Hi, we need a crop monitoring robot for greenhouses that grow blueberries in pots. It drives itself along the aisles and records fruit count, ripeness and transpiration on the bushes either side. Our buyer is an integrator who sets each one up for one customer's site and adds sensors of their own, so allow 2 kg of payload at the viewing point. It has to see the fruit level from 0.85 m to 1.65 m above the floor, on both sides of the aisle, and look down on the crowns as well. A crop camera costs us about €4,000.

Aisles are 0.75 m wide and it has to turn round in 1.2 m at the row ends. Heating pipes hang at 2.2 m. The floor is packed and covered with fabric, with 25 mm hoses lying across it. I want at least 0.8 m/s, 6 hours on a charge, and no more than 110 kg. The site's charging dock has two sprung contacts 82 mm apart, 115 mm above the floor, on a low arm 200 mm long; it gives 29.2 V and 20 A. The air is humid, with mist and fertiliser in it. Pickers work in the same aisles, so it must stop before it touches anyone ahead or behind. Somebody will step on the front or the back of it (800 N), and somebody will lean a hand on the camera (100 N down). If it dies in an aisle, one person must be able to push it out, and a fitter must be able to change the battery with it standing on its wheels.

We'll make 50 a year, and I'd like to build one for about €20,000, one crop camera included. We're a small sheet-metal shop with some machining. There's no money for moulds or press tools, and two people do all the assembly.

## Design

## What the aisle asks

I reckon with 102 kg, or 250 N on each wheel. A sideways push at the top of a 1.87 m machine starts to tip it at 102 × 9.81 × 0.241 / 1.87 = 129 N, so I size the upper structure for 130 N. The other cases are a 300 N bump and an 800 N step on a bumper, 100 N on the head and a 25 mm hose under a wheel.

## Turning round, and seeing every height

| Choice | Option | Verdict |
|---|---|---|
| Drive | Four fixed driven wheels, skid steered | Chosen: turns on the spot |
| | Steered front axle | At 420 mm wheelbase and 35° lock the outer wheel runs a 1.46 m circle; 1.2 m is allowed |
| | Two driven wheels and castors | A 100 mm castor needs a push of 1.7 times its load to climb a 25 mm step |
| Viewing | One camera on a lift | Chosen |
| | Three fixed cameras, 0.4 m apart | €8,000 more in cameras, and they see one side only |
| Lift | Fixed column, carriage inside | Chosen: 1.87 m fits under the pipes |
| | Telescopic mast | Folds lower, which nobody needs, and takes a second set of guides |

## Wheels that scrub and climb

Tyres are 300 × 122 mm on a 482 mm track. Turning on the spot at a friction of 0.7 takes 0.7 × 1001 × 0.21 / 0.241 = 611 N over four wheels, or 23 N m each. Climbing the hose, taken as a step, takes 250 × 0.083 = 20.8 N m. Each 200 W motor with a 50:1 hollow-shaft gearhead gives 27 N m rated and 54 peak, at 60 rpm: 0.94 m/s.

A turned housing outside the chassis wall holds two 6204 bearings, so wheel loads stay off the gearhead. A person on the bumper's end is their worst case and adds up to 800 × 595 / 420 × 531 / 482 = 1.25 kN to the nearest wheel. The outer bearing then carries (250 + 1250) × 77 / 34 = 3.4 kN; its static rating is about 6.5 kN. Latching levers release the brakes of a dead robot.

## Lifting the head

The carriage runs on two size 15 rails on a 40 × 120 mm aluminium spine. A 16 × 10 ball screw drives it; a snapped belt would drop the head beside a picker. Head, neck and carriage weigh about 3 kg. With 2 kg of payload and a 100 N hand the lift needs 149 N. The 100 W servo gives 0.32 × 2π × 0.85 / 0.01 = 171 N, and has a brake. The stroke is 1090 mm at 100 mm/s, with 25 mm left before each buffer for a finger.

The column stands on a steel saddle across two T-slot rails. Bearers under the deck take the rails' load down to the chassis.

## Pointing at both sides

The head tilts about the fore-aft axis, so one lens looks left, down and right, and 30° up on each side. It pans 90° each way. Pan and tilt share one joint: a 2 N m bus servo (3.5 peak) and two 6804 bearings 15 mm apart.

- **Tilt:** 2 kg at the lens hood, 62 mm from the axis, needs 1.22 N m. With the head's own weight, seal and cable I estimate 1.4.
- **Pan:** only inertia and cable drag. Payload and head come to about 0.032 kg m², so reaching 60°/s in 0.1 s takes 0.33 N m.
- **Bearings:** the hand at the head's front loads a pan bearing with (100 × 0.155 + 20 × 0.095) / 0.015 = 1.2 kN, against about 2.3 kN.

## A bumper that people step on

Each bar is held by two arms 280 mm apart. A person on the bar's very end, 290 mm from the middle, loads the near bracket with 800 × 430 / 280 = 1.23 kN. Its 34 × 12 mm foot then sees 1230 × 129 / 816 = 194 MPa; 6061-T6 yields at 240.

## Stopping among pickers

Safety scanners look out under both bumpers, 156 mm above the floor. At 0.94 m/s the robot runs 103 mm in the 110 ms reaction time. The four brakes give 4 × 0.2 × 50 / 0.15 = 267 N, or 0.27 g, and stop it in another 169 mm. The protective fields reach 500 mm beyond the bumpers. It should tip only at about 0.41 g with the head raised and loaded. Pressure-sensitive edges wrap the bumpers. A stop button or an edge cuts drive power and latches; reset starts nothing.

## Fifty a year without moulds

| Pieces | Material | Process and what it asks |
|---|---|---|
| Chassis tub, end walls | 5052, 4 and 5 mm | Laser, brake, weld; holes near welded parts are wide |
| Body, bearers, tyre guards, column covers | 5052, 1.5 to 3 mm | Laser, brake; straight folds only, body shell welded |
| Saddle | S235, 4 mm | Laser, brake |
| Bumper bars and arms; brackets | S355; 6061 angle | Laser, bar ends rolled, arms welded on; sawn, drilled and tapped |
| Axles; hubs, bearing housings | C45; 6061 | Turned; both bearing seats cut in one chucking |
| Spine | 6063 profile | Sawn; rail seats and ends milled |
| Column foot, cap, carriage, neck, head bracket | 6061 | Milled |
| Head shell, back, fan duct | PA12 | Printed in nylon powder; no mould to pay for |
| Gaskets | Closed-cell foam | Cut flat |

Bought: wheels, gearmotors, rails, screw, servos, battery, scanners, computer and cameras.

## Power, leads and wet air

The 25.6 V, 50 Ah pack holds 1280 Wh, or 6.4 h at 200 W. Brass pads at the front meet the dock. A diode keeps them dead when undocked.

Leads from the chassis enter the body through glands. Head and servo cables climb the column, hang in a 38 mm radius chain to the carriage and leave through the front slot; a free loop allows pan and tilt. A fan blows filtered air through the body. The column's slots are open, so its covers have drains at the bottom, and a foam collar closes the foot round the lift motor.

## Building and servicing

1. Weld and coat the chassis; fit gearmotors, axle units, hubs and wheels.
2. Add the floor with its tyre guards, bearers and loaded electronics plate, then the body shell, rails and saddle.
3. Build the column on a bench, close its covers and stand it on the saddle.
4. Add the head, plug the column in and close the lids.
5. Slide in the battery drawer.

The drawer comes out at the rear after four screws and the rear scanner's two plugs; its power plug mates blind. Two deck lids reach the fuses, relay, computer and wheel drivers. At 50 a year, two people have about a week for each robot; whether that is enough must be timed on the first.

## Check

| Target | Verdict |
|---|---|
| Drives itself; records fruit count, ripeness, transpiration | Not shown: lidar, multispectral and thermal camera and climate board are fitted; the software must be proved among bushes |
| 0.75 m aisle | Met: 637 mm over the bumpers |
| Turn in 1.2 m | To be checked: it swings 1.01 m, but the short field for creeping must fit the (1.2 − 1.01) / 2 = 0.095 m left at each end |
| Under 2.2 m | Met: 1.95 m, head raised and tilted |
| Level view 0.85 to 1.65 m, both sides; look down | Level view met: lens 0.80 to 1.85 m. Looking down met in part: it sees the crowns only at a slant from the aisle, since straight down lies its own deck. Is that enough for the buyer? |
| 2 kg payload | Met: lift and joints carry it with its centre at the lens hood (tilt about 1.4 of 2 N m), and at most (2 − 0.2) / 19.6 = 0.092 m from the tilt axis. The head's 3 mm nylon wall holds no thread, so three M4 inserts sit in bosses round the hood. Brackets on them must leave the lens and the head cable's loop free |
| 25 mm hose | Met: 20.8 of 27 N m |
| 0.8 m/s | Met: 0.94 |
| 6 h | To be tested: 6.4 h if the draw is 200 W and the pack new and run flat. That leaves 6% for ageing and reserve: the draw must be added up, and the pack enlarged if it falls short |
| 110 kg | To be weighed: the pieces come to about 102 kg, not counting leads and all that must still be added or strengthened, which must stay within the 8 kg left |
| Dock | Met: pads 82 mm apart, 115 mm high and 430 − 288 = 142 mm behind the bumper's front, within the arm's 200; the charge fuse is 30 A for the dock's 20 |
| Stop ahead and behind | To be tested: 272 mm calculated. Missed while the scanners are muted, to dock or pass leaves: it then creeps at 0.1 m/s and stops only on touch. A short protective field must stay on instead, and drop out only at the dock, once no leg fits in between; leaves in it will stop the robot |
| 800 N step | To be tested at the bar's ends: the bracket's foot and the end wall should begin to yield near 1000 N. In the bar's middle the robot itself tips from about 1001 × 0.21 / 0.201 = 1046 N, which a brisk step can reach. Low skids at both ends must catch it, clear of hoses, dock, battery drawer and the scanners' view, and brackets and end walls must be stronger |
| 100 N hand | Missed in part, rest to be tested: bearings hold, but under a hand near the head's edge the tilt servo gives way and the head turns onto a 4 mm stop pin. With a corner turned outward it takes a servo that holds 100 × 0.078 + 1.4 = 9.2 N m, and a larger neck and stop pins to suit |
| Wet air | To be tested, once both circuit boards are lacquered, all but the climate sensor and the sockets' contacts: the body fan's filter doesn't hold back damp |
| Pushed when dead | Missed: brakes release, but two of the four levers are at the robot's far end, with 113 mm of aisle to get past; gearhead drag unknown. Cables must lift all four from either end; then the push has to be tested |
| Battery change on its wheels | Met: the door's top, at 194 mm, passes under the bumper at 198, and the strapped pack, at 187, under the motors at 192 |
| €20,000 | Not costed; one camera, folded sheet and printed head parts serve it, but the spine's profile needs an extrusion die of its own. A stock profile must replace it, if stiff enough, and the whole be costed |

A weak spot stays open: the scanners don't see the flanks, so it turns on the spot only at a wheel speed of 0.1 m/s. A bumper's end then still swings at 0.1 × 503 / 241 = 0.21 m/s and stops only on touch; flank sensors must be added. Bare tyres would scrub a picker's shin, so a 2.5 mm sheet guard hangs outside each pair, 8 mm within the bumpers' width. It ends 50 mm above the floor to clear the hoses, and some 30 N on its foot bend it onto the tyres, 5 mm behind it. The tyres still stand 25 mm past its ends, and a shoe's tip fits under it: longer ends, clear of the bumpers' caps, and a rubber lip that gives way to hoses must close both gaps. Four screws free it for a wheel change. The carriage's tongue moves in an open 34 mm slot, where a finger can be caught: the column's slots must be closed, the front one by a band that slides through a reshaped tongue, clear of the leads. The lift has 171 − 149 = 22 N left for the band's drag and a heavier tilt servo; whether that is enough must be checked.

Open points, not yet in the model that follows, hold up its release: the tyre guards' ends and lips, skids, brackets and end walls, slots, creeping field, tilt servo and neck, brake cables, flank sensors, board lacquer, spine and cost.

design.py (build123d, millimetres) builds the pieces and their assembly, and ends with product, the parts list, where each made piece names the folder of its shop programs. Its other words: bodies: what moves as one, the first standing still; joins: how the copies of a body hold; joints: a tree, each at 0 in the pose drawn; stops: copies that meet at the end of a range; couples: gears, screws, belts and cables; rolls: how it runs on the floor; cables: drawn only; order: each copy with the way it comes from, and how far; show: about six seconds of the product at work; along: threaded on before the wire is fixed; yearly: how many are made in a year; spec: the ratings, loads, sizes and flows of such a product; drives: what moves each axis; tools: tool points with their payload; unit: two parts of one bought reducer or screw. Part 1 of 5:

FILE: design.py
"""Greenhouse crop monitoring robot: skid-steered base, lift column, pan and tilt camera head."""
import math
from functools import cache

from build123d import *


X, Y, Z = Vector(1, 0, 0), Vector(0, 1, 0), Vector(0, 0, 1)
SIDES = (-1, 1)
LOW = (Align.CENTER, Align.CENTER, Align.MIN)
HIGH = (Align.CENTER, Align.CENTER, Align.MAX)
PITCH = {2.5: 0.45, 3: 0.5, 4: 0.7, 5: 0.8, 6: 1, 8: 1.25}  # ISO metric coarse
CORE = {2.5: 2.05, 3: 2.5, 4: 3.3, 5: 4.2, 6: 5, 8: 6.8}
CLEAR = {2.5: 2.9, 3: 3.4, 4: 4.5, 5: 5.5, 6: 6.6, 8: 9}
WIDE = {5: 6.5, 6: 7.5}  # holes that take up the scatter of bent and welded pieces
CLINCH = {3: (4.2, 6.3, 1.5), 4: (5.4, 7.9, 2), 5: (6.4, 8.7, 2), 6: (8.75, 11, 4)}  # self-clinching nuts: hole, body, height
PILOT = 2.3  # for 2.9 tapping screws
LEAD_IN = 0.5
EDGE_BREAK = 0.3  # on the cut edges that a hand meets, where a sheet is too large for the tumbler
REAM_STOCK, REAM_SHORT = 0.2, 0.5
SHAFT_PRESS, SLIP, BOND = 0.01, 0.02, 0.03  # a bearing on a k6 shaft, in an H7 bore, and in a G7 bore with retaining compound


def grid(a, b):
    """The four corners of a pattern a by b."""
    return [(i * a / 2, j * b / 2) for i in SIDES for j in SIDES]


def ring(d, count, start=0):
    """Evenly spaced spots on a circle."""
    return [(d / 2 * math.cos(a), d / 2 * math.sin(a)) for a in (math.radians(start + 360 * k / count) for k in range(count))]


# ---- Wheels and their drives. Lengths along an axle count outward from the tub's wall.
TYRE_D, TYRE_W, TREAD, LUGS = 300, 122, 7, 20
TRACK = 482
WHEELBASE = 420
AXLE_Z = TYRE_D / 2
TUB_W, TUB_L, TUB_T, TUB_Z, TUB_TOP, TUB_LIP = 314, 530, 4, 85, 315, 33
TUB_DRAINS, TUB_DRAIN_D = grid(250, 280), 10
WHEEL_MID = (TRACK - TUB_W) / 2
RIM_D, RIM_W, RIM_T, RIM_DISC = 152, 88, 2, 3  # 6 inch rim
HUB_D, HUB_T, HUB_PILOT, HUB_BOSS, HUB_END, HUB_PCD = 118, 12, 60, 40, 10, 100
AXLE_D, COLLAR_D, COLLAR_L, AXLE_IN = 20, 28, 14, 48
SEAL_LEAD_D, SEAL_LEAD_L = 25.3, 3.7  # a 20 degree lead-in for the seal's lip, to DIN 3760
WHEEL_BEARING = (20, 47, 14, 28.6)  # 6204: bore, outside, width, over the inner ring
SPACER_L = 20
BEARINGS_L = 2 * WHEEL_BEARING[2] + SPACER_L
HUB_START, HUB_STOP, HUB_BORE = BEARINGS_L + COLLAR_L, WHEEL_MID + HUB_END, AXLE_D + 0.02
WHEEL_BOLTS = ring(HUB_PCD, 4, 45)
AXLE_OUT, AXLE_TAP, HUB_WASHER = HUB_STOP - 0.5, 18, (30, 8.4, 4)
HOUSING_D, HOUSING_L, HOUSING_FLANGE, HOUSING_T, HOUSING_LIP = 62, 60, 106, 8, 41
HOUSING_PILOT, HOUSING_PILOT_L, SPACER_D = 56, TUB_T + 3, WHEEL_BEARING[1] - 0.2
HOUSING_BOLTS = grid(62, 62)
BORE_GROOVE, SHAFT_GROOVE = (49.5, 1.85), (19, 1.3)  # DIN 472 47 and DIN 471 20: diameter, width
BORE_CLIP = (BORE_GROOVE[0], 1.75, 6.4, 4.4, 2.5, 7.3)  # groove, thickness, lug, back, plier hole, gap
AXLE_CLIP, SCREW_CLIP = (SHAFT_GROOVE[0], 1.2, 4, 2.6, 2, 3.6, 4), (9.6, 1, 3.3, 1.8, 1.5, 2.4, 3)  # and the lug's width
SEAL_W = 7
KEY_W, KEY_L, KEY_SINK, KEY_RISE = 6, 25, 3.5, 2.8  # DIN 6885 A
KEYS_AT = (-28, (HUB_START + HUB_STOP) / 2)
GEAR_W, GEAR_T, GEAR_RISE, GEAR_SLEEVE, GEAR_TAP = 90, 48, 85, 35, 16  # flat gearhead
GEAR_TOP_BOLTS = [(s * 31, GEAR_RISE + 31) for s in SIDES]
MOTOR_D, MOTOR_L, BRAKE_D, BRAKE_L, OUTLET_H = 86, 55, 70, 38, 4
OUTLET_AT = -TUB_T - GEAR_T - MOTOR_L / 2
MOTOR_PLUG = (21, 22, 30)  # angled and keyed: diameter, height, reach
LEVER_X, LEVER_D, LEVER_L, LEVER_SINK, LEVER_RISE = 36, 6, 50, 8, 9  # lifted, a lever latches its brake open, so that a dead robot can be pushed

# ---- Chassis ends, bumpers, charging contacts, battery
WALL_T = 5
END_Y = TUB_L / 2 + WALL_T
WINDOW_W, WINDOW_Z, WINDOW_R, WALL_GAP = 208, (142, 293), 16, 146  # the gap in the front sill clears the pads' live screws and lets the scanner out
PANEL_W, PANEL_T, PANEL_TOP, GRILLE_FOOT = 242, 1.5, 312, 144
PANEL_SCREW_X, DOOR_Z, DOOR_T = 113, (92, 194), 3  # the rear panel's lower part is the front of the battery's drawer
PANEL_SCREWS, REAR_SCREWS, DOOR_SCREWS = ([(s * PANEL_SCREW_X, z) for s in SIDES for z in heights] for heights in ((156, 300), (207, 300), (100, 182)))
LEVER_SLOT, LEVER_SLOT_Z = (10, 28, 4), 252
LIDAR, LIDAR_Y, LIDAR_WINDOW = (50, 50, 70), -332, (26, 46)  # the navigation lidar hangs under the floor, far enough out for the grille to come off its levers
LIDAR_FLANGE, LIDAR_SCREWS, LIDAR_SOCKET, LIDAR_HOLE = (76, 4), [(s * 31, 0) for s in SIDES], (12, 8), 16  # it is screwed on from below
SCANNER, SCANNER_BASE, SCANNER_WINDOW = (80, 80, 95), 50, (54, 80)  # safety laser scanners look out under the bumpers, 156 above the ground
SCANNERS_Y, SCANNER_SHELF = (-222, 317), (90, 90)  # the front one stands in the tub, the rear one on a shelf of the battery's door
SCANNER_SCREWS, SCANNER_TAP = grid(60, 50), 8
SCANNER_SOCKET, SCANNER_SOCKETS = (12, 12), [(y, 20) for y in (5, 25)]  # keyed M12 sockets in its side: supply with safety outputs, and Ethernet
GRILLE_NOTCH = (176, 170, 6)  # the front scanner looks through it: width, top, radius
GRILLE_SLOTS, GRILLE_SLOT_W, GRILLE_SLOT_Z = (-79, -30, 30, 79), 24, (208, 292)
WAVE_Z, WAVE_RADII, WAVE_FEET, SLOT_W = 186, (26, 40, 54, 68, 82, 96), (176, 150), 5  # the arcs end higher in the grille than in the door
CHEVRONS = (((40, 54, 68), 284, 36, 38), ((66, 80, 94), 251, 34, -34), ((96,), 284, 30, -34))  # rows of slanted slots: places, height, length, lean
PANEL_EYES, PANEL_EYE_D = [(s * 80, 278) for s in SIDES], 6
GUARD_W, GUARD_H, GUARD_OUT, GUARD_Z, GUARD_FOOT = 210, 38, 60, 232, 22
GUARD_SCREWS = [(s * 80, GUARD_Z - 13) for s in SIDES]
BUMPER_Y, BUMPER_TOP, BUMPER_H, BUMPER_T, EDGE_T = 430, 228, 30, 10, 14
BUMPER_STRAIGHT, BUMPER_R, BUMPER_TURN, BUMPER_TAIL = 205, 150, 32, 6
EDGE_CAP, EDGE_CAP_R = 24, 11  # the edge's active caps cover the bar's ends and stay 25 clear of the tyres
BAR_Y = BUMPER_Y - EDGE_T - BUMPER_T  # the bar's inner face
EDGE_LEAD_X, EDGE_LEAD_HOLE = 114, 10
POST_X, POST_W, POST_T, POST_LEG = 140, 34, 12, 100  # sharp-cornered angle 100 x 100 x 12; bracket and arm bear a person who steps on the bar
POST_BOLTS_Z, ARM_BOLTS = (280, 298), (36, 72)
ARM_START, STAY_T = POST_T + 2, 6
ARM_Z = BUMPER_TOP - STAY_T - 2  # the arm's underside
POST_Z = ARM_Z - POST_T
CONTACT_Z, CARRIER_H, CARRIER_T = 115, 54, 3
HOLDER_W, HOLDER_H, HOLDER_T, HOLDER_POCKET, HOLDER_SINK = 232, 46, 12, 7, 4.5
HOLDER_SCREWS = (-93, 0, 93)
PAD_X, PAD_W, PAD_H, PAD_T, PAD_R = 41, 64, 38, 10, 4  # the dock's contacts are the sprung ones
PAD_SCREWS, PAD_TAP, TERMINAL_HOLE, TERMINAL_SLOT = (-22, 22), 6.3, 22, (60, 22)
LUG, LUG_BARREL = (9.5, 4.3, 1), (7, 12)  # a lug is screwed straight to each pad's back: its ring, its barrel's place and length
DOCK_X, DOCK_W, DOCK_H, DOCK_T = 135, 36, 46, 10
CARRIER_SCREWS = [s * x for s in SIDES for x in (HOLDER_SCREWS[-1], DOCK_X)]
WALL_TAPS = PANEL_SCREWS + [(x, CONTACT_Z) for x in CARRIER_SCREWS]
REAR_WALL_TAPS = REAR_SCREWS + DOOR_SCREWS
HOLDER_R, HOLDER_HEAD_D, PAD_POCKET = 3, 8, (PAD_W + 0.4, PAD_H + 0.4, PAD_R + 0.2)
BATTERY, BATTERY_Y = (196, 380, 90), 40  # the pack lies under the motors and slides out at the rear on its tray
TRAY_T, TRAY_H, TRAY_LIP, TRAY_NOSE, TRAY_WINDOW = 3, 22, 40, -180, (130, 150, 12)
TRAY_Z = TUB_Z + TUB_T
BATTERY_Z = TRAY_Z + TRAY_T
CATCH_X, CATCH_Y, CATCH_NECK, CATCH_HEAD, CATCH_LEAD, CATCH_PLAY = 78, -165, 12, (24, 5), 1, 0.4  # two catches hold the tray's nose down
CATCHES = [(s * CATCH_X, CATCH_Y) for s in SIDES]
TRAY_BOLTS = [(s * CATCH_X, TRAY_Z + 26) for s in SIDES]
STRAP_T, STRAP_W, STRAP_LIP, STRAP_FOOT, STRAP_PAD = 2, 110, 28, 28, (100, 20)
FOAM_T, FOAM_SQUEEZED = 4, 3  # closed-cell foam of pads and gaskets, free and fitted
STRAP_STUDS, STRAP_STUD_L = grid(80, BATTERY[1] + 34), 15
BATTERY_PLUG, BATTERY_PLUG_AT, BATTERY_PLUG_IN = (36, 36, 30), (76, 57), 14  # the plug and its leads stay in the tub; the pack's front face slides onto it
PLUG_SCREWS, PLUG_TAP = [(s * 11, 0) for s in SIDES], 8
PLUG_BRACKET, PLUG_BRACKET_T, PLUG_BRACKET_BOLTS = (48, 44, 76), 4, [(s * 13, -30) for s in SIDES]  # width, foot, height
PLUG_BRACKET_AT = (BATTERY_PLUG_AT[0], BATTERY_Y - BATTERY[1] / 2 - BATTERY_PLUG[1])
PLUG_Z = TRAY_T + BATTERY_PLUG_AT[1]  # over the tub's floor

# ---- Body
BODY_W, BODY_CUT, DECK_Z, DECK_T, DECK_ROUND, SKIRT_T = 500, (62, 70), 460, 2.5, 2, 2
BODY_L = 760
SKIRT_H = DECK_Z - DECK_T - TUB_TOP
FLOOR_T, FLOOR_RIM, FLOOR_PLAY = 2, 24, 4  # the play takes the welded shell's scatter of 3; the rail screws hold the shell
SHELL_SEAL, RIM_GAP = (9, 5.5), 0.5  # a D-strip round the rims' feet closes that play and the gaps at their corners: height, thickness
FLOOR_Z = TUB_TOP + FLOOR_T
TYRE_GUARD_T, TYRE_GUARD_L, TYRE_GUARD_X, TYRE_GUARD_FOOT, TYRE_GUARD_FALL = 2.5, 670, (194, 242, 310), 50, 9  # a sheet outside each pair of tyres; its top falls outward, so that water runs off
TYRE_GUARD_SCREWS = [(s * 226, y) for s in SIDES for y in (-300, -45, 45, 300)]  # within reach of a key with the wheels on
FRAME_BOLTS = [(s * 175, y) for s in SIDES for y in (-240, -120, 0, 120, 240)]
BEARER_X, BEARER_T, BEARER_TOP_W, BEARER_FOOT_W = 212, 3, 32, 52
LAMP_X, LAMP_Z, LAMP_W, LAMP_H, LAMP_T, LAMP_STUDS, LEDS, LED_PITCH = 115, 354, 102, 26, 6, 80, 6, 14
LAMP_HOLE = 12  # passes the lamp's plug
EYE_Z, EYE_D, EYE_SCREWS, EYE_BODY = 425, 22, 84, (100, 26, 24)
BEZEL, BEZEL_RIM, BEZEL_GAP, BEZEL_GASKET_T, EYE_BOSS = (114, 33, 3), 2, 1, 1.5, 7  # the bezel stops on the camera's bosses and squeezes its foam by a third
HATCH, HATCH_Y, HATCH_STUDS, HATCH_HOLE, STOP_Y, STOP_HOLE = (146, 66, 2), -329, 120, (96, 46), -338, 16.2
STOP_D, STOP_COLLAR, STOP_NECK, STOP_STEM, STOP_HEAD, STOP_RISE = 16, (20, 5), 9.5, 13.1, (30, 14), 27
STOP_DEEP, STOP_BLOCK, STOP_TAB, STOP_TABS = 28, (8.8, 17.8), (2.8, 0.5, 6), grid(8.8, 13.3)
REAR_Z, SWITCH_X, SWITCH_HOLE, SWITCH_SCREWS, REAR_STOP_X = 400, -115, 40, 54, 115
RESET_X, RESET_DEEP = 65, 26
BODY_FAN, HEAD_FAN = (60, 15, 50), (50, 10, 40)  # side, depth, screw centres
ANTENNA_Y, ANTENNA_HOLE = 335, 12.5
FILTER, OUTLETS_AT, OUTLET_SLOT = (64, 9, 2), [(s * 70, -342) for s in SIDES], (40, 3)  # the fan blows in through its filter at the rear and out through the floor at the front
DECK_SCREW_X, LAMP_CLIP_Y = 140, -350
LID, LID_Y, LID_GAP, LID_LEDGE = (298, 152, 10), 214, 0.5, 17  # two flush service lids
LID_SCREWS = grid(2 * DECK_SCREW_X, 72) + [(0, s * (LID[1] / 2 - 9)) for s in SIDES]
LID_HOLE = (LID[0] + 2 * LID_GAP, LID[1] + 2 * LID_GAP, LID[2] + LID_GAP)
LID_FRAME_T, LID_FRAME_BAND, LID_STANDOFF_D = 6, 10, 7.1
LID_NOTCH, LID_UNDERCUT = (7, 30), 3  # a fingertip gets under each end of a lid
CLIP_D, CLIP_W, CLIP_T, CLIP_SCREW, CLIP_END = 10, 10, 1.2, 14, 19  # nylon P-clip; it is sprung round the head's and the servos' leads and grips them
RAIL_X, RAIL_W, RAIL_H, RAIL_L, RAIL_SLOT, RAIL_LIP, RAIL_FLOOR, RAIL_CAVITY = 194, 45, 15, 600, 10, 3, 4, 20
RAIL_VOID, RAIL_VOID_X, END_CAP_T = (7, 10), 16.5, 4
RAIL_SCREWS_Y = (-265, -160, 0, 160, 265)
RAIL_SEAL = (9, 5.7, 1)  # a bonded seal under each rail screw's head
SADDLE_W, SADDLE_L, SADDLE_T, SADDLE_LIP_W, SADDLE_LIP_H = 430, 260, 4, 316, 16
SADDLE_Z = DECK_Z + RAIL_H
SADDLE_SCREWS = grid(2 * RAIL_X, 136)
SHAFT_HOLE, SHAFT_X = (116, 120), 24  # the opening under the column
COAMING_W, COAMING_H = 14, RAIL_H - FOAM_SQUEEZED  # a rim with a gasket keeps water on the deck from the opening

# ---- Electronics
MOUNT_D, MOUNT_H, MOUNT_STUD = 15, 15, 10
MOUNTS = [(s * 138, y) for s in SIDES for y in (-285, 15, 285)]
PLATE = (300, 600, 3)
PLATE_Z = FLOOR_Z + MOUNT_H + PLATE[2]
WAY_Y = 100
MOTOR_WAYS = grid(TUB_W + 2 * OUTLET_AT, 2 * WAY_Y)
CHARGE_WAY, BATTERY_WAY = (0, -WAY_Y), (0, WAY_Y)
OUTER_WAY_Y = 322  # the leads outside the tub leave room for the end panels to come off
EDGE_WAYS = [(-s * EDGE_LEAD_X, s * OUTER_WAY_Y) for s in SIDES]
SCANNER_WAYS = [(-38, -135), (EDGE_LEAD_X, OUTER_WAY_Y)]
PLATE_WAYS = [*MOTOR_WAYS, BATTERY_WAY, CHARGE_WAY, SCANNER_WAYS[0]]
FLOOR_WAYS = [*PLATE_WAYS, SCANNER_WAYS[1]]
EDGE_GLAND_D, EDGE_GLAND_HOLE, EDGE_GLAND_NUT = 16, 16.2, (22, 5)  # M16 x 1.5 passes an edge's M8 plug
GLAND_D, GLAND_HOLE, GLAND_ROOM, GLAND_NUT, GLAND_THREAD = 25, 25.3, 38, (32, 6), 11  # split glands M25 x 1.5 close round leads that have their plugs on
GLANDS = {  # the holes of each one's slit insert: x, y, lead
    "Gland": [(0, 0, 9)], "Battery gland": [(-4.2, 0, 8), (4.2, 0, 8), (0, 6.5, 3)], "Charge gland": [(-3, 0, 5), (3, 0, 5)],
    "Switch gland": [(x, 0, 3) for x in (-4, 0, 4)], "Head gland": [(0, -2.2, 7), (0, 3.8, 4)], "Scanner gland": [(0, 3, 5), (0, -3, 5)],
}
EAR, EAR_T, SOCKET_H = 10, 3, 6
UNITS = {  # length, width, height; sockets on top; where they stand on the plate. What wears, and every socket for a lead of shell or column, lies under a lid.
    "Computer": ((150, 100, 48), [(x, -40) for x in range(-63, 64, 18)], [(-45, -LID_Y)]),
    "Router": ((90, 54, 25), [(x, -16) for x in range(-32, 33, 16)], [(72, 268)]),
    "Inertial unit": ((40, 40, 20), [(0, 8)], [(-75, -57)]),
    "Converter": ((74, 74, 30), [(x, 27) for x in range(-28, 29, 14)], [(-75, 5), (75, 5)]),
    "Charge diode": ((60, 36, 22), [(x, 0) for x in (-20, 0, 20)], [(75, -57)]),
    "Bus bar": ((120, 22, 16), [(x, 0) for x in range(-49, 50, 14)], [(0, 62)]),
    "Fuse block": ((108, 32, 30), [(x, 0) for x in range(-45, 46, 15)], [(66, 222), (-66, 222)]),
    "Fuse holder": ((50, 30, 22), [(x, 0) for x in (-16, 0, 16)], [(-22, 257)]),
    "Column socket": ((50, 30, 22), [(x, 0) for x in range(-18, 19, 12)], [(-95, 257)]),
    "Contactor": ((42, 42, 50), [(0, -11), (0, 11), (-14, 0)], [(34, 180), (98, 180)]),
    "Safety relay": ((112, 44, 45), [(x, y) for y in (-10, 10) for x in range(-48, 49, 16)], [(-66, 180)]),
    "Driver": ((110, 72, 28), [(x, 24) for x in range(-45, 46, 15)], []),
}
DRIVER_Z, DRIVER_Y = 378, LID_Y
DRIVERS = [(-1, -DRIVER_Y), (-1, DRIVER_Y), (1, -DRIVER_Y), (1, DRIVER_Y), (-1, 0)]  # side and y: four wheels, lift
BOARD, BOARD_AT, BOARD_T, STANDOFF_D, STANDOFF_H = (84, 112), (88, -LID_Y), 1.6, 4.2, 10
BOARD_HOLES = grid(BOARD[0] - 10, BOARD[1] - 10)
PLUG_H = {"PH": 6, "XH": 7, "VH": 10.9}  # upright JST sockets, by series
BOARD_PLUGS = {  # by their middles
    "supply": (36, 36), "lamp 1": (36, 22), "lamp 2": (36, 8), "fan": (36, -6), "host": (36, -36),
    "servos": (-36, 39), "drivers": (-36, 25), "switch 1": (-36, 10), "switch 2": (-36, -3), "switch 3": (-36, -16), "stop": (-36, -28), "dock": (-36, -39),
}
PLUG_SERIES = {  # sockets of one series and pin count share one pin-out, so no lead fits where it would do harm
    "supply": "VH", **dict.fromkeys(("servos", "drivers", "stop", "dock"), "PH"), **dict.fromkeys(("lamp 1", "lamp 2", "fan", "host", "switch 1", "switch 2", "switch 3"), "XH"),
}

# ---- Column
COLUMN_W, COLUMN_BEVEL, COLUMN_TOP, COVER_T, COVER_SEAM = 190, 25, 1870, 1.5, 0.6
COLUMN_D = 170
LIFT_SLOT_W, LIFT_SLOT_Z = 34, (645, 1855)
FOOT_Z = SADDLE_Z + SADDLE_T
FOOT, FOOT_BEVEL, FOOT_R, FOOT_H, FOOT_SINK = (236, 200, 6), 30, 6, 18, 8.5
FOOT_BOLTS = [(s * 108, y) for s in SIDES for y in (-50, 0, 50)]
CAP_T, CAP_SPIGOT, CAP_CHAMFER, CAP_R = 12, 13, 6, 8
CAP_Z = COLUMN_TOP - CAP_T - CAP_SPIGOT
COVER_GAP = 0.8  # the covers stand on the foot and end short of the cap's brim
COVER_Z = (FOOT_Z + FOOT[2], COLUMN_TOP - CAP_T - COVER_GAP)
COVER_SCREW_X, COVER_SCREW_IN, COVER_TAP = 45, 7, 9
COVER_SCREWS_Z = (COVER_Z[0] + COVER_SCREW_IN, COLUMN_TOP - CAP_T - COVER_SCREW_IN)
SPIGOT_PLAY, SPIGOT_R = 0.1, 3
LIGHTENING, LIGHTENING_X, LIGHTENING_DEEP = (54, 124, 12), 52, (13, 20)  # pockets in foot and cap
SCREW_X, SCREW_RISE = -7, 25  # the ball screw's axis, and its height over the spine
SPINE_FACE = SCREW_X - SCREW_RISE
SPINE, SPINE_R, SPINE_WALL, SPINE_SIDE, SPINE_WEB, SPINE_SEAT = (40, 120), 4, 2.2, 4, 2, 2
SPINE_LAND, SPINE_LAND_Y, PORT_Y, PORT_BOSS, PORT_TAP = 7, (18, 52), 30, 13, 26
SPINE_X = SPINE_FACE - SPINE[0] / 2
SPINE_Z = (FOOT_Z + FOOT_H - SPINE_SEAT, CAP_Z + SPINE_SEAT)
SPINE_L = SPINE_Z[1] - SPINE_Z[0]
PORTS, PORT_HEAD_D = [(SPINE_X - 2, s * PORT_Y) for s in SIDES], 15
CAP_DOWEL, CAP_DOWELS = (3, 10), [(SPINE_FACE - SPINE_LAND / 2, s * 45) for s in SIDES]  # they put the top bearing on the screw's axis
RISER, CLIPS_Z = (-58, -SPINE[1] / 2), (620, 900, 1180, 1460, 1740)  # the switches' leads climb on the spine's front side
FOOT_WAYS, MOTOR_HOLE = [(58, -40), (58, 16)], (43, 43, 6.5)  # the leads leave through glands, whose mouths stand well above the drains
FOOT_SEAL, FOOT_SEAL_GRIP = (58, 66, 4), 1.7  # foam closes round the motor
DRAIN, DRAINS_Y = (20, 5), (-35, 35)  # mist that comes in at the slots leaves at the column's sides
GUIDE_Y, GUIDE_Z, GUIDE_L, GUIDE_PITCH, GUIDE_W, GUIDE_SINK = 40, 624, 1220, 60, 15, 5.3  # profile rail 15
GUIDE_HOLES_Z = [GUIDE_Z + GUIDE_L % GUIDE_PITCH / 2 + GUIDE_PITCH * k for k in range(GUIDE_L // GUIDE_PITCH + 1)]
SHOULDER_Y, SHOULDER_H, SHOULDER_SHORT = GUIDE_Y + GUIDE_W / 2, 3, 8  # two milled shoulders line up the rails
SLIDER, SLIDER_HOLES = (61.4, 34, 28), grid(26, 26)
LIFT_STROKE, FINGER_GAP = 1090, 25  # at both ends of its stroke the carriage leaves room for a finger before the buffers
LIFT_RANGE = (-FINGER_GAP, LIFT_STROKE + FINGER_GAP)
CARRIAGE_Z, CARRIAGE_H, CARRIAGE_W, WING_T, BOSS = 658, 62, 116, 12, (42, 44)
WING_X = SPINE_FACE + SLIDER[2] - SCREW_X  # from the screw's axis
TONGUE_Y, TONGUE_H, TONGUE_R, TEE = -145, 34, 8.5, (42, 10)
TONGUE_CLIP = (-92, CARRIAGE_H - TONGUE_H - 7.5)  # a clip holds the cables in the slot's middle, under the tongue
TEE_X = [s * TEE[0] / 2 - SCREW_X for s in SIDES]
NUT_D, NUT_L, NUT_FLANGE, NUT_TAP = 28, 47, (48, 40, 10), 12  # ball nut 16 x 10, in an H7 bore
NUT_BOLTS = ring(38, 4, 45)
BUFFER_AT, BUFFER_D, BUFFER_H, BUFFER_STUD = (SCREW_X + 8, 36), 15, 25, 8  # a buffer has 5 mm to give before metal meets
TOP_BUFFER_H = CAP_Z - CARRIAGE_Z - CARRIAGE_H - LIFT_RANGE[1]
THRUST_Z = CARRIAGE_Z + LIFT_RANGE[0] - BUFFER_H  # the top of the screw's block
THRUST_PROUD = 0.3  # the bearings stand out of their seat, so that the retainer clamps their outer rings
SCREW_Z = THRUST_Z + THRUST_PROUD  # the screw's shoulder
THRUST_BEARING, TOP_BEARING = (12, 28, 8, 17.2), (10, 26, 8, 15.1)  # 7001 and 6000
SCREW_D, SCREW_LEAD, SCREW_L, JOURNAL_L, DRIVE_END = 16, 10, CAP_Z + 1 - THRUST_Z, 36, (10, 15)
TOP_POCKET, BUFFER_TAP = 14, BUFFER_STUD + 1.5
BLOCK_H, BLOCK_R, BLOCK_BOLT_Y = 48, 0.5, 24
BLOCK_PLAY = 0.2  # thrust block and motor mount are pushed against the front shoulder, and clear the rear one
BLOCK_W = 2 * SHOULDER_Y - BLOCK_PLAY
BLOCK_MID = (BLOCK_H / 2 - SCREW_RISE, -BLOCK_PLAY / 2)
THRUST_BLOCK, THRUST_LIP, THRUST_SEAT = (BLOCK_W, 20), 23, 2 * THRUST_BEARING[2] - THRUST_PROUD
RETAINER, RETAINER_SCREWS, RETAINER_TAP = (38, 3), grid(28, 28), 7
LIFT_MOTOR, LIFT_PILOT, LIFT_SHAFT, LIFT_BOLTS = (40, 112), 30, (8, 25), ring(46, 4, 45)  # 40 mm servo flange
MOTOR_MOUNT, COUPLING = (BLOCK_W, 14), (25, 28)
MOUNT_DRAIN, MOUNT_DRAIN_Z = 6, 5  # it empties the bore down to the motor's pilot
LIFT_MOTOR_Z = THRUST_Z - JOURNAL_L - DRIVE_END[1] - 4 - LIFT_SHAFT[1]
BLOCK_BOLTS_Z = (THRUST_Z - THRUST_BLOCK[1] / 2, LIFT_MOTOR_Z + MOTOR_MOUNT[1] / 2)
SWITCH, SWITCH_PROUD, SWITCHES_Z = (12, 48), 2, (640, 724, 1815)  # lower limit, home, upper limit: M12 x 1 barrels, sunk in the spine behind the ball screw
CHAIN_X, CHAIN, CHAIN_R, CHAIN_PITCH, CHAIN_TAB = 51, (26, 15), 38, 20, 14
CHAIN_Y = (SPINE[1] / 2 - CHAIN[1] / 2 - 2 * CHAIN_R, SPINE[1] / 2 - CHAIN[1] / 2)  # moving and fixed run
CHAIN_BEND_Z, CHAIN_ENDS_Z = 620, (660, 1220)
CHAIN_SCREWS = [(CHAIN_X + s * 9, CHAIN_TAB / 2) for s in SIDES]
ARM_T, ARM_H, ARM_TAP, ARM_SCREWS = 3, 30, 7.5, [(s * 17, 24) for s in SIDES]
ANCHOR_T, ANCHOR_X, ANCHOR_Y = 2, (37, 86), (22, SPINE[1] / 2)  # an angle from foot to cap carries chain and cables, so that nothing crosses the slots
ANCHOR_Z = (FOOT_Z + FOOT_H, CAP_Z)
ANCHOR_TAB, ANCHOR_BOLT, ANCHOR_GRIP, ANCHOR_HEAD_D = (28, 22), (54, 74), (12.5, 17.5), 10  # grip in foot and cap
ANCHOR_CLIPS_Z = (620, 900, 1180)

# ---- Pan and tilt joints share servo, plate, bearings, spindle and seal. Lengths count from the servo's base.
SERVO, SERVO_MID, SERVO_POCKET, SERVO_POCKET_DEEP = (20, 40, 36), 10, (24, 44, 4.2), 36.5  # a standard-size servo
SERVO_SCREWS = [(x, y + SERVO_MID) for x, y in grid(14, 32)]
SERVO_SOCKETS = [(0, 5), (0, 16)]
SERVO_PLATE, SERVO_PLATE_TAP, SERVO_PLATE_SCREWS = (36, 62, 2.5), 6.5, [(x, y + SERVO_MID) for x, y in grid(14, 52)]
HORN_D, HORN_T, HORN_ROOM, HORN_BOLTS = 22, 4, 27, ring(14, 4, 45)  # the horn floats on its spline, so the bearings alone locate the spindle
JOINT_BEARING = (20, 32, 7, 23.8)  # 6804
JOINT_SEAT = SERVO[2] + HORN_T
JOINT_SPACER = (31.8, 28.5, 8)  # sets the ball rows 15 apart
JOINT_TOP = JOINT_SEAT + 2 * JOINT_BEARING[2] + JOINT_SPACER[2]
JOINT_CAP, JOINT_CAP_MID, JOINT_CAP_BORE, JOINT_CAP_TAP = (40, 48, 2), 3, 25.5, 7.5  # it holds the outer rings, and the V-ring's lip runs on it
JOINT_GAP, SPINDLE_D, SPINDLE_SINK, SPINDLE_BORE, JOINT_FLOOR, GLUE = 6, 23.5, 3, 6, 3.5, 0.1  # the gap is a V-22A's fitted width
JOINT_L, SOCKET_D = JOINT_TOP + JOINT_CAP[2] + JOINT_GAP, SPINDLE_D + 0.2
PAN_RANGE, TILT_RANGE = (-95, 95), (-35, 215)  # from stop to stop; they work to 5 degrees short of each
PIN_D, PIN_CIRCLE, STOP_PIN, DOG_PIN = 4, 44, (14, 6.5), (10, 6.2)  # dogs on the driven side meet two stop pins: length, depth
PIN_TOUCH = 2 * math.degrees(math.asin(PIN_D / PIN_CIRCLE))
DOG_ENDS = [180 + end for end in TILT_RANGE]
STOP_PINS, TILT_DOGS, PAN_DOGS, JOINT_CAP_SCREWS = ([ring(PIN_CIRCLE, 1, a)[0] for a in angles] for angles in (
    [a + s * PIN_TOUCH for a, s in zip(DOG_ENDS, SIDES)], [180], [a - end for a, end in zip(DOG_ENDS, PAN_RANGE)], (90, 225, 315)))
PAN_Y, BRACKET_Z, BRACKET_W, BRACKET_NOSE, BRACKET_R = -195, 688, 46, 22, 6  # the head stays 25 clear of column and bracket
BRACKET_SCREWS, BRACKET_GRIP, BRACKET_HEAD_D = [(x, 18 + z) for x, z in grid(31, 16)], 62, 7.5
BRACKET_BACK, LEDGE_L, LEDGE_Z = TONGUE_Y - PAN_Y, 5, CARRIAGE_Z + CARRIAGE_H - BRACKET_Z
LINK_WAY = (8, 7)  # the lead between the servos is laid into an open groove
NECK_W, NECK_TOP, NECK_PAN, PLUG_D = 40, 42, 24, 20
FLANGE_D, FLANGE_T, FLANGE_SCREWS = 70, SPINDLE_SINK + JOINT_FLOOR, grid(56, 24)  # the horn bolts clamp metal only

# ---- Head, about the tilt axis on its rear face
HEAD_W, HEAD_H, HEAD_Z, HEAD_WALL, HEAD_CORNERS, HEAD_EDGE = 98, 128, 780, 3, (6, 12), 5
HEAD_D = 100
BACK_T, BACK_PAD, INSERT = 5, 2, (5, 4, 6)  # the flange is screwed to brass inserts in a pad
PAYLOAD_AT, PAYLOAD_BOSS = [(-70, 24), (-70, -48), (-26, -48)], 9  # the integrator's sensors are screwed to inserts round the lens hood
TILT_BASE_Y = PAN_Y + NECK_PAN
HEAD_Y = TILT_BASE_Y - JOINT_L - FLANGE_T - BACK_PAD
NECK_FOOT = BRACKET_Z + JOINT_L - HEAD_Z  # the neck's underside, in its own frame
VENT_D, VENT_RINGS = 4.5, ((24, 8, 0), (47, 16, 11.25), (72, 8, 0), (67, 8, 22.5))  # circle, holes, first angle
HEAD_OUTLET, HEAD_OUTLETS_Z = (60, 3), (40, 55)  # the air leaves at the back, which faces up at no tilt
HEAD_SCREWS = grid(HEAD_W - 18, HEAD_H - 18)
LENS_AT, HOOD_D, HOOD_L, HOOD_SPIGOT, HOOD_BORE, GLASS = (-40, -22), 38, 9, 34, 29, (33, 2)
GLASS_SEAT, GLASS_Z = GLASS[0] + 0.4, HOOD_L - GLASS[1] - 1
BARREL, LENS_D, LENS_GASKET = (36, 10), 28, (38, 3)  # foam between barrel and hood, squeezed by a third, keeps the head's air off lens and window
CABLE_AT = (-40, 31)
BUSH_TAB, BUSH_SLIT, PRINT_PLAY = (49, 22), 7.5, 0.25  # the bush sits in a slit tab of the back, so the shell comes off without the cable
DUCT_BORE, DUCT_T, PLENUM = 79, 2, 12  # a duct round all the vents lets the fan draw outside air only
FAN_POSTS, FAN_POST_D = grid(HEAD_FAN[2], HEAD_FAN[2]), 6.5
MAT, MAT_HOLE, MAT_SEAT, MAT_PINCH = (DUCT_BORE + 1, 3), 6.2, (9, 2), 1  # a filter mat fills the duct; the posts' shoulders hold it off the vents, so that all of it works
STRAIN_RELIEF_BUSH_HOLE = 12.7  # panel hole, diameter
STRAIN_RELIEF_BUSH_FLATS = 11.4  # panel hole, across its two flats
STRAIN_RELIEF_BUSH_PANEL = 2.4  # thickest panel; the thinnest is 0.8
STRAIN_RELIEF_BUSH_HEAD = 15.7  # head, largest width
STRAIN_RELIEF_BUSH_HEAD_T = 6.6  # head stands out from the panel
STRAIN_RELIEF_BUSH_LENGTH = 16.5  # length in all
STRAIN_RELIEF_BUSH_CORD_W = 7.2  # cord width
STRAIN_RELIEF_BUSH_CORD_H = 7.2  # cord height; equal to the width if round
BUSH_SINK = 0.6  # thins the wall to the bush's thickest panel
CAMERA, CAMERA_X, CAMERA_SCREWS = (62, 44), -3, grid(42, 53)
CLIMATE, CLIMATE_Z, CLIMATE_BOSS = (44, 34), 42, 6.5  # the board's sensor end reaches into the duct, ahead of fan and camera
CLIMATE_HOLES = [(s * 17.5, 9) for s in SIDES]
CLIMATE_PLUGS = {"camera": (-5, 10), "fan": (7.5, 10)}
DUCT_SEAT = CLIMATE_BOSS + BOARD_T


# ================================================================ Shared features

def at(point, way=Z, across=None):
    """A place whose z axis points along way."""
    return Plane(point, x_dir=across, z_dir=way).location


def rods(points, way, d, length, mode=Mode.ADD):
    """Cylinders that start at the points and run along way."""
    with Locations(*[at(p, way) for p in points]):
        Cylinder(d / 2, length, align=LOW, mode=mode)


def holes(points, way, d, depth):
    rods(points, way, d, depth, Mode.SUBTRACT)


def seat(point, way, d, depth):
    """A bore with a lead-in."""
    holes([point], way, d, depth)
    with Locations(at(point, way)):
        Cone(d / 2 + LEAD_IN, d / 2, LEAD_IN, align=LOW, mode=Mode.SUBTRACT)


def tapped(points, way, m, depth):
    """Blind threads; the core hole goes two pitches further."""
    holes(points, way, m, depth)
    holes(points, way, CORE[m], depth + 2 * PITCH[m])


def reamed(points, way, d, depth):
    """Blind holes for dowels; the drill goes further than the reamer."""
    holes(points, way, d, depth)
    holes(points, way, d - REAM_STOCK, depth + REAM_SHORT)


def block(xs, ys, zs, mode=Mode.ADD):
    """A box between two limits on each axis."""
    with Locations((min(xs), min(ys), min(zs))):
        Box(abs(xs[1] - xs[0]), abs(ys[1] - ys[0]), abs(zs[1] - zs[0]), align=Align.MIN, mode=mode)


def both(size):
    return -size / 2, size / 2


def on_z(spots, z=0):
    return [(x, y, z) for x, y in spots]


def on_y(spots, y=0):
    return [(x, y, z) for x, z in spots]


def rounded(plane, w, h, r, centre=(0, 0)):
    with BuildSketch(plane) as sketch:
        with Locations(centre):
            RectangleRounded(w, h, r)
    return sketch.sketch


def octagon(w, d, cut_x, cut_y, inset=0):
    """Corners of a rectangle with cut corners, anticlockwise from the front, moved in by inset."""
    slant = math.atan2(cut_y, cut_x)
    a, b = w / 2 - cut_x - inset * math.tan(slant / 2), d / 2 - cut_y - inset * math.tan(math.pi / 4 - slant / 2)
    x, y = w / 2 - inset, d / 2 - inset
    return [(-a, -y), (a, -y), (x, -b), (x, b), (a, y), (-a, y), (-x, b), (-x, -b)]


def outline(plane, corners, r):
    with BuildSketch(plane) as sketch:
        Polygon(*corners, align=None)
        fillet(sketch.vertices(), r)
    return sketch.sketch


def folded(plane, corners, t, r):
    """Section of bent sheet. The corners lie on one face; the metal lies to their left; r is the inside radius."""
    near = [Vector(c) for c in corners]
    left = [Z.cross((b - a).normalized()) for a, b in zip(near, near[1:])]
    far = [p + (m + n) * (t / (1 + m.dot(n))) for p, m, n in zip(near, [left[0], *left], [*left, left[-1]])]
    with BuildSketch(plane) as sketch:
        Polygon(*near, *reversed(far), align=None)
        for k in range(1, len(near) - 1):
            outside, inside = (near[k], far[k]) if left[k - 1].cross(left[k]).Z > 0 else (far[k], near[k])
            for corner, radius in ((inside, r), (outside, r + t)):
                fillet(sketch.vertices().sort_by_distance(corner)[0], radius)
    return sketch.sketch


def half_section(profile):
    """The section of a turned piece, from (diameter, z) corners."""
    with BuildSketch(Plane.XZ) as sketch:
        Polygon(*[(d / 2, z) for d, z in profile], align=None)
    return sketch.sketch


def sleeve(outside, bore, length):
    with BuildPart() as part:
        Cylinder(outside / 2, length, align=LOW)
        Hole(bore / 2)
    return part.part


def broken_plate(blank, axis):
    """A flat piece with the edges of its outline and cut-outs broken on both faces; screw holes stay as cut."""
    with BuildPart() as plate:
        add(blank)
        chamfer([edge for edge in plate.edges().filter_by(axis, reverse=True) if not edge.is_closed], EDGE_BREAK)
    return plate.part


# ================================================================ Chassis

def wheel_place(side, end):
    """On the axle at the tub's outer face: z outward, y up."""
    return at((side * TUB_W / 2, end * WHEELBASE / 2, AXLE_Z), side * X, side * Y)


def tub_blank():
    w, h = TUB_W / 2, TUB_TOP - TUB_Z
    lip = [(w, 0), (w, h - TUB_T), (w + TUB_LIP, h - TUB_T)]
    with BuildPart() as tub:
        extrude(folded(Plane.XZ, [(-x, z) for x, z in reversed(lip)] + lip, TUB_T, TUB_T), TUB_L / 2, both=True)
        for spots, d in (([(0, 0)], HOUSING_PILOT + 0.6), (HOUSING_BOLTS + GEAR_TOP_BOLTS, CLEAR[8])):
            holes([(-w, end * WHEELBASE / 2 + y, AXLE_Z - TUB_Z + z) for end in SIDES for y, z in spots], X, d, TUB_W)
        holes(on_z(FRAME_BOLTS, h), -Z, CLINCH[6][0], TUB_T)
        holes(on_z(CATCHES), Z, CLINCH[6][0], TUB_T)
        holes([(x, SCANNERS_Y[0] + y, 0) for x, y in SCANNER_SCREWS], Z, CLEAR[5], TUB_T)
        holes([Vector(PLUG_BRACKET_AT) + Vector(spot) for spot in PLUG_BRACKET_BOLTS], Z, WIDE[5], TUB_T)
        holes(on_z(TUB_DRAINS), Z, TUB_DRAIN_D, TUB_T)
    return tub.part


def make_tub():
    with BuildPart() as tub:
        add(tub_blank())
        tips, ends = (tub.faces().group_by(axis) for axis in (Axis.X, Axis.Y))
        rim = [edge for edge in (tips[0] + tips[-1] + ends[0] + ends[-1]).edges() if edge.length > TUB_T + EDGE_BREAK]
        chamfer(rim + tub.edges().group_by(Axis.Z)[0].filter_by(GeomType.CIRCLE).group_by(SortBy.RADIUS)[-1], EDGE_BREAK)  # and the drains' mouths
    return tub.part


def wall_plate(sill, taps):
    """Its outer face lies on y = 0; heights count from the floor."""
    with BuildPart() as wall:
        extrude(rounded(Plane.XZ, TUB_W, TUB_TOP - TUB_Z, 2, (0, (TUB_TOP + TUB_Z) / 2)), -WALL_T)
        extrude(rounded(Plane.XZ, WINDOW_W, WINDOW_Z[1] - sill, WINDOW_R, (0, (WINDOW_Z[1] + sill) / 2)), -WALL_T, mode=Mode.SUBTRACT)
        holes(on_y(taps), Y, 4, WALL_T)
        holes([(s * POST_X, 0, z) for s in SIDES for z in POST_BOLTS_Z], Y, CLINCH[6][0], WALL_T)
    return wall.part


def end_wall_blank():
    with BuildPart() as wall:
        add(wall_plate(WINDOW_Z[0], WALL_TAPS))
        block(both(WALL_GAP), (0, WALL_T), (TUB_Z, WINDOW_Z[0]), Mode.SUBTRACT)
    return wall.part


def make_end_wall():
    return broken_plate(end_wall_blank(), Axis.Y)


def rear_wall_blank():
    return wall_plate(0, REAR_WALL_TAPS)  # it has no sill: battery and gearmotors come out here


def make_rear_wall():
    return broken_plate(rear_wall_blank(), Axis.Y)


def wave_slots(plane, foot, top):
    """Arcs that spread sideways and down from one spot, between foot and top."""
    with BuildSketch() as sketch:
        for r in WAVE_RADII:
            up, down = (min(38, math.degrees(math.asin(min(1, rise / r)))) for rise in (top - WAVE_Z, WAVE_Z - foot - SLOT_W))
            for start in (-down, 180 - up):
                SlotArc(CenterArc((0, WAVE_Z), r, start, up + down, mode=Mode.PRIVATE), SLOT_W)
        for r in (10, 20, 31):
            if WAVE_Z - r > foot:
                SlotArc(CenterArc((0, WAVE_Z), r, 240, 60, mode=Mode.PRIVATE), SLOT_W)
    return plane * sketch.sketch


def chevrons(plane, xs, z, length, lean):
    """Slanted slots, mirrored about the middle."""
    with BuildSketch(plane) as sketch:
        for s in SIDES:
            with Locations(*[(s * x, z) for x in xs]):
                SlotOverall(length, SLOT_W, rotation=90 - s * lean)
    return sketch.sketch


def front_grille_blank():
    notch_w, notch_top, notch_r = GRILLE_NOTCH
    with BuildPart() as grille:
        extrude(rounded(Plane.XZ, PANEL_W, PANEL_TOP - GRILLE_FOOT, 3, (0, (PANEL_TOP + GRILLE_FOOT) / 2)), PANEL_T)
        for x in GRILLE_SLOTS:
            extrude(rounded(Plane.XZ, GRILLE_SLOT_W, GRILLE_SLOT_Z[1] - GRILLE_SLOT_Z[0], 3, (x, sum(GRILLE_SLOT_Z) / 2)), PANEL_T, mode=Mode.SUBTRACT)
        extrude(wave_slots(Plane.XZ, WAVE_FEET[0], GRILLE_SLOT_Z[0] - 10), PANEL_T, mode=Mode.SUBTRACT)
        extrude(rounded(Plane.XZ, notch_w, 2 * (notch_top - GRILLE_FOOT), notch_r, (0, GRILLE_FOOT)), PANEL_T, mode=Mode.SUBTRACT)
        holes(on_y(PANEL_SCREWS), -Y, CLEAR[4], PANEL_T)
    return grille.part


def make_front_grille():
    return broken_plate(front_grille_blank(), Axis.Y)


def make_rear_panel():
    foot = DOOR_Z[1] + 1
    with BuildPart() as panel:
        extrude(rounded(Plane.XZ, PANEL_W, PANEL_TOP - foot, 3, (0, (PANEL_TOP + foot) / 2)), PANEL_T)
        for row in CHEVRONS:
            extrude(chevrons(Plane.XZ, *row), PANEL_T, mode=Mode.SUBTRACT)
        holes(on_y(PANEL_EYES), -Y, PANEL_EYE_D, PANEL_T)
        for s in SIDES:
            extrude(rounded(Plane.XZ, *LEVER_SLOT, (s * LEVER_X, LEVER_SLOT_Z)), PANEL_T, mode=Mode.SUBTRACT)
        holes(on_y(REAR_SCREWS), -Y, CLEAR[4], PANEL_T)
        holes(on_y(GUARD_SCREWS), -Y, CLINCH[4][0], PANEL_T)
    return panel.part


def make_battery_door():
    """The rear scanner's shelf is folded out of its foot, level with the tub's floor."""
    (w, length), under = SCANNER_SHELF, TRAY_Z - DOOR_T
    with BuildPart() as door:
        extrude(rounded(Plane.XZ, PANEL_W, DOOR_Z[1] - DOOR_Z[0], 3, (0, sum(DOOR_Z) / 2)), DOOR_T)
        extrude(folded(Plane.YZ, [(-length, under), (0, under), (0, DOOR_Z[0] + DOOR_T)], DOOR_T, DOOR_T), w / 2, both=True)
        fillet(door.edges().filter_by(Axis.Z).group_by(Axis.Y)[0], 8)
        extrude(wave_slots(Plane.XZ, WAVE_FEET[1], WAVE_Z), DOOR_T, mode=Mode.SUBTRACT)
        holes(on_y(DOOR_SCREWS), -Y, CLEAR[4], DOOR_T)
        holes(on_y(TRAY_BOLTS), -Y, WIDE[6], DOOR_T)
        holes([(x, END_Y - SCANNERS_Y[1] + y, under) for x, y in SCANNER_SCREWS], Z, CLEAR[5], DOOR_T)
    return door.part


def make_rear_guard():
    face, mid = Plane.XZ.offset(GUARD_OUT), GUARD_Z + GUARD_H / 2 + 2
    with BuildPart() as guard:
        extrude(folded(Plane.YZ, [(0, GUARD_Z - GUARD_FOOT), (0, GUARD_Z + PANEL_T), (PANEL_T - GUARD_OUT, GUARD_Z + PANEL_T), (PANEL_T - GUARD_OUT, GUARD_Z + GUARD_H)], PANEL_T, PANEL_T), GUARD_W / 2, both=True)
        extrude(chevrons(face, (21, 42, 63, 84), mid, 28, 45), -PANEL_T, mode=Mode.SUBTRACT)
        holes(on_y([(0, mid - 6), (0, mid + 6), (-94, mid - 7), (94, mid - 7)], -GUARD_OUT), Y, 5.5, PANEL_T)
        holes(on_y(GUARD_SCREWS), -Y, CLEAR[4], PANEL_T)
    return guard.part


def bumper_section(t, tail):
    """A band along the bumper, in plan, from the bar's inner face outward; tail is the straight beyond each curl."""
    turn = math.radians(BUMPER_TURN)
    lead = BUMPER_R * math.tan(turn / 2)
    knee = BUMPER_STRAIGHT + lead
    x, y = knee + (lead + tail) * math.cos(turn), (lead + tail) * math.sin(turn)
    return folded(Plane.XY, [(x, y), (knee, 0), (-knee, 0), (-x, y)], t, BUMPER_R)


def make_bumper_bar():
    with BuildPart() as bar:
        extrude(bumper_section(BUMPER_T, BUMPER_TAIL), BUMPER_H, dir=Z)
        holes([(EDGE_LEAD_X, 0, BUMPER_H / 2)], -Y, EDGE_LEAD_HOLE, BUMPER_T)
    return bar.part


def make_safety_edge():
    """With its two end caps."""
    with BuildPart() as edge:
        extrude(bumper_section(BUMPER_T + EDGE_T, BUMPER_TAIL + EDGE_CAP), BUMPER_H, dir=Z)
        uprights = edge.edges().filter_by(Axis.Z).sort_by(Axis.X)
        fillet(uprights[:2] + uprights[-2:], EDGE_CAP_R)
        fillet(edge.faces().filter_by(Axis.Z).edges(), EDGE_T / 2)
        extrude(bumper_section(BUMPER_T, BUMPER_TAIL), BUMPER_H, dir=Z, mode=Mode.SUBTRACT)
    return edge.part


def make_bumper_arm():
    """From the end wall's face toward -y."""
    with BuildPart() as arm:
        block(both(POST_W), (END_Y - BAR_Y, -ARM_START), (0, STAY_T))
        fillet(arm.edges().filter_by(Axis.Z).group_by(Axis.Y)[-1], 3)
        holes([(0, -y, 0) for y in ARM_BOLTS], Z, WIDE[6], STAY_T)
    return arm.part

def make_bumper_bracket():
    """A slice of angle; its heel lies on the x axis and its foot points along y."""
    with BuildPart() as bracket:
        with BuildSketch(Plane.YZ):
            Rectangle(POST_LEG, POST_T, align=Align.MIN)
            Rectangle(POST_T, POST_LEG, align=Align.MIN)
        extrude(amount=POST_W / 2, both=True)
        holes([(0, 0, z - POST_Z) for z in POST_BOLTS_Z], Y, WIDE[6], POST_T)
        holes([(0, y, 0) for y in ARM_BOLTS], Z, 6, POST_T)
    return bracket.part


def contact_carrier_blank():
    with BuildPart() as carrier:
        extrude(rounded(Plane.XY, TUB_W, CARRIER_H, 5), CARRIER_T)
        holes([(x, 0, 0) for x in CARRIER_SCREWS], Z, CLEAR[4], CARRIER_T)
        Hole(CLINCH[4][0] / 2)
        with BuildSketch():  # room for the live screws behind the pads
            with GridLocations(2 * PAD_X, 1, 2, 1):
                SlotOverall(*TERMINAL_SLOT)
        extrude(amount=CARRIER_T, mode=Mode.SUBTRACT)
    return carrier.part


def make_contact_carrier():
    return broken_plate(contact_carrier_blank(), Axis.Z)


def pad_screws():
    return [s * PAD_X + u for s in SIDES for u in PAD_SCREWS]


def make_contact_holder():
    with BuildPart() as holder:
        extrude(rounded(Plane.XY, HOLDER_W, HOLDER_H, HOLDER_R), HOLDER_T)
        for s in SIDES:
            extrude(rounded(Plane.XY.offset(HOLDER_T), *PAD_POCKET, (s * PAD_X, 0)), -HOLDER_POCKET, mode=Mode.SUBTRACT)
        holes([(x, 0, 0) for x in (*HOLDER_SCREWS, *pad_screws())], Z, CLEAR[4], HOLDER_T)
        holes([(s * PAD_X, 0, 0) for s in SIDES], Z, TERMINAL_HOLE, HOLDER_T)
        holes([(x, 0, HOLDER_T) for x in HOLDER_SCREWS], -Z, HOLDER_HEAD_D, HOLDER_SINK)
    return holder.part


def make_contact_pad():
    with BuildPart() as pad:
        extrude(rounded(Plane.XY, PAD_W, PAD_H, PAD_R), PAD_T)
        tapped([(x, 0, 0) for x in (0, *PAD_SCREWS)], Z, 4, PAD_TAP)
    return pad.part


def make_cable_lug():
    """A ring terminal whose barrel is bent up."""
    x, length = LUG_BARREL
    with BuildPart() as lug:
        add(sleeve(*LUG))
        block((LUG[0] / 2 - 1.5, x), both(4.8), (0, LUG[2]))
        rods([(x, 0, 0)], Z, 5.6, length)
        holes([(x, 0, length)], -Z, 3.6, 8)
    return lug.part


def make_dock_pad():
    with BuildPart() as pad:
        extrude(rounded(Plane.XY, DOCK_W, DOCK_H, 3), DOCK_T)
        Hole(CLEAR[4] / 2)
    return pad.part


def make_battery_tray():
    """Its rear lip is bolted to the door; flared slots in its nose find the catches."""
    t, w, slot = TRAY_T, BATTERY[0] / 2 + 1 + TRAY_T, CATCH_NECK / 2 + CATCH_PLAY
    with BuildPart() as tray:
        extrude(folded(Plane.YZ, [(TRAY_NOSE, 0), (END_Y, 0), (END_Y, TRAY_LIP)], t, t), w - 2 * t, both=True)
        extrude(folded(Plane.XZ.offset(-CATCH_Y), [(-w, TRAY_H), (-w, 0), (w, 0), (w, TRAY_H)], t, t), END_Y - 4 * t - CATCH_Y, dir=Y)
        with BuildSketch():
            with Locations(*CATCHES):
                Circle(slot)
                nose = TRAY_NOSE - CATCH_Y
                Polygon((slot, 0), (-slot, 0), (-slot, nose + 6), (-slot - 3, nose), (slot + 3, nose), (slot, nose + 6), align=None)
            with Locations(*[(0, BATTERY_Y + s * (TRAY_WINDOW[1] / 2 + 15)) for s in SIDES]):
                RectangleRounded(*TRAY_WINDOW)
        extrude(amount=t, mode=Mode.SUBTRACT)
        holes([(x, BATTERY_Y + y, 0) for x, y in STRAP_STUDS], Z, 5, t)  # for flush clinch studs
        holes([(x, END_Y, z - TRAY_Z) for x, z in TRAY_BOLTS], -Y, CLINCH[6][0], t)
    return tray.part


def make_tray_catch():
    (d, h), neck = CATCH_HEAD, TRAY_T + CATCH_PLAY
    with BuildPart() as catch:
        revolve(half_section([(CLEAR[6], 0), (CATCH_NECK, 0), (CATCH_NECK, neck), (d - 2 * CATCH_LEAD, neck), (d, neck + CATCH_LEAD), (d, neck + h), (CLEAR[6], neck + h)]), Axis.Z)
    return catch.part


def make_battery_strap():
    y, h = BATTERY[1] / 2, BATTERY[2] + FOAM_SQUEEZED
    with BuildPart() as strap:
        extrude(folded(Plane.YZ, [(y - STRAP_LIP, h), (y, h), (y, 0), (y + STRAP_FOOT, 0)], STRAP_T, STRAP_T), STRAP_W / 2, both=True)
        holes(on_z(STRAP_STUDS), Z, WIDE[5], STRAP_T)
        extrude(rounded(Plane.XZ.offset(-y), STRAP_W - 44, h - 32, 10, (0, h / 2)), -STRAP_T, mode=Mode.SUBTRACT)
    return strap.part


def make_strap_pad():
    with BuildPart() as pad:
        extrude(rounded(Plane.XY, *STRAP_PAD, 3), FOAM_T)
    return pad.part


def plug_nose(plane, centre=(0, 0)):
    return rounded(plane, BATTERY_PLUG[0] - 6, BATTERY_PLUG[2] - 12, 3, centre)


def make_battery():
    with BuildPart() as battery:
        Box(*BATTERY, align=LOW)
        fillet(battery.edges(), 4)
        extrude(plug_nose(Plane.XZ.offset(BATTERY[1] / 2), BATTERY_PLUG_AT), -BATTERY_PLUG_IN, mode=Mode.SUBTRACT)
    return battery.part


def make_battery_plug():
    """Its back lies on z = 0; the chamfered nose floats, and finds the pack's socket."""
    w, length, h = BATTERY_PLUG
    with BuildPart() as plug:
        extrude(rounded(Plane.XY, w, h, 4), length)
        extrude(plug_nose(Plane.XY.offset(length)), BATTERY_PLUG_IN)
        chamfer(plug.edges().group_by(Axis.Z)[-1], 2)
        holes(on_z(PLUG_SCREWS), Z, 4, PLUG_TAP)
    return plug.part


def make_plug_bracket():
    (w, foot, h), t = PLUG_BRACKET, PLUG_BRACKET_T
    with BuildPart() as bracket:
        extrude(folded(Plane.YZ, [(-foot, 0), (0, 0), (0, h)], t, t), w / 2, both=True)
        holes([(x, 0, PLUG_Z) for x, _ in PLUG_SCREWS], -Y, CLEAR[4], t)
        holes(on_z(PLUG_BRACKET_BOLTS), Z, CLINCH[5][0], t)
    return bracket.part


def make_scanner():
    """It stands on z = 0 and looks toward -y; its window is the cone."""
    (w, d, h), (low, high) = SCANNER, SCANNER_WINDOW
    with BuildPart() as scanner:
        extrude(rounded(Plane.XY, w, d, 8), SCANNER_BASE)
        revolve(half_section([(0, SCANNER_BASE), (w - 16, SCANNER_BASE), (w - 16, low), (w - 4, high), (w - 2, high), (w - 2, h), (0, h)]), Axis.Z)
        fillet(scanner.edges().group_by(Axis.Z)[-1], 4)
        rods([(-w / 2, y, z) for y, z in SCANNER_SOCKETS], -X, *SCANNER_SOCKET)
        holes(on_z(SCANNER_SCREWS), Z, 5, SCANNER_TAP)
    return scanner.part


def make_lidar():
    """It hangs from z = 0; its window is the round waist."""
    w, d, h = LIDAR
    with BuildPart() as lidar:
        extrude(rounded(Plane.XY, LIDAR_FLANGE[0], d, 6), -LIDAR_FLANGE[1])
        extrude(rounded(Plane.XY, w, d, 6), -LIDAR_WINDOW[0])
        Cylinder(w / 2 - 2, h, align=HIGH)
        rods([(0, 0, -h)], Z, w, h - LIDAR_WINDOW[1])
        fillet(lidar.edges().group_by(Axis.Z)[0], 3)
        rods([(0, 0, 0)], Z, *LIDAR_SOCKET)
        holes(on_z(LIDAR_SCREWS), -Z, CLEAR[4], LIDAR_FLANGE[1])
    return lidar.part


# ================================================================ Wheel drive

def make_bearing_housing():
    bore, (groove, width) = WHEEL_BEARING[1] + SLIP, BORE_GROOVE
    with BuildPart() as housing:
        revolve(half_section([
            (HOUSING_LIP, -HOUSING_PILOT_L), (HOUSING_PILOT - 2 * LEAD_IN, -HOUSING_PILOT_L), (HOUSING_PILOT, LEAD_IN - HOUSING_PILOT_L), (HOUSING_PILOT, 0),
            (HOUSING_FLANGE, 0), (HOUSING_FLANGE, HOUSING_T), (HOUSING_D, HOUSING_T), (HOUSING_D, HOUSING_L - 1), (HOUSING_D - 2, HOUSING_L),
            (bore + 2 * LEAD_IN, HOUSING_L), (bore, HOUSING_L - LEAD_IN), (bore, BEARINGS_L + width), (groove, BEARINGS_L + width), (groove, BEARINGS_L), (bore, BEARINGS_L),
            (bore, 0), (HOUSING_LIP, 0)]), Axis.Z)
        holes(on_z(HOUSING_BOLTS), Z, CLEAR[8], HOUSING_T)
    return housing.part
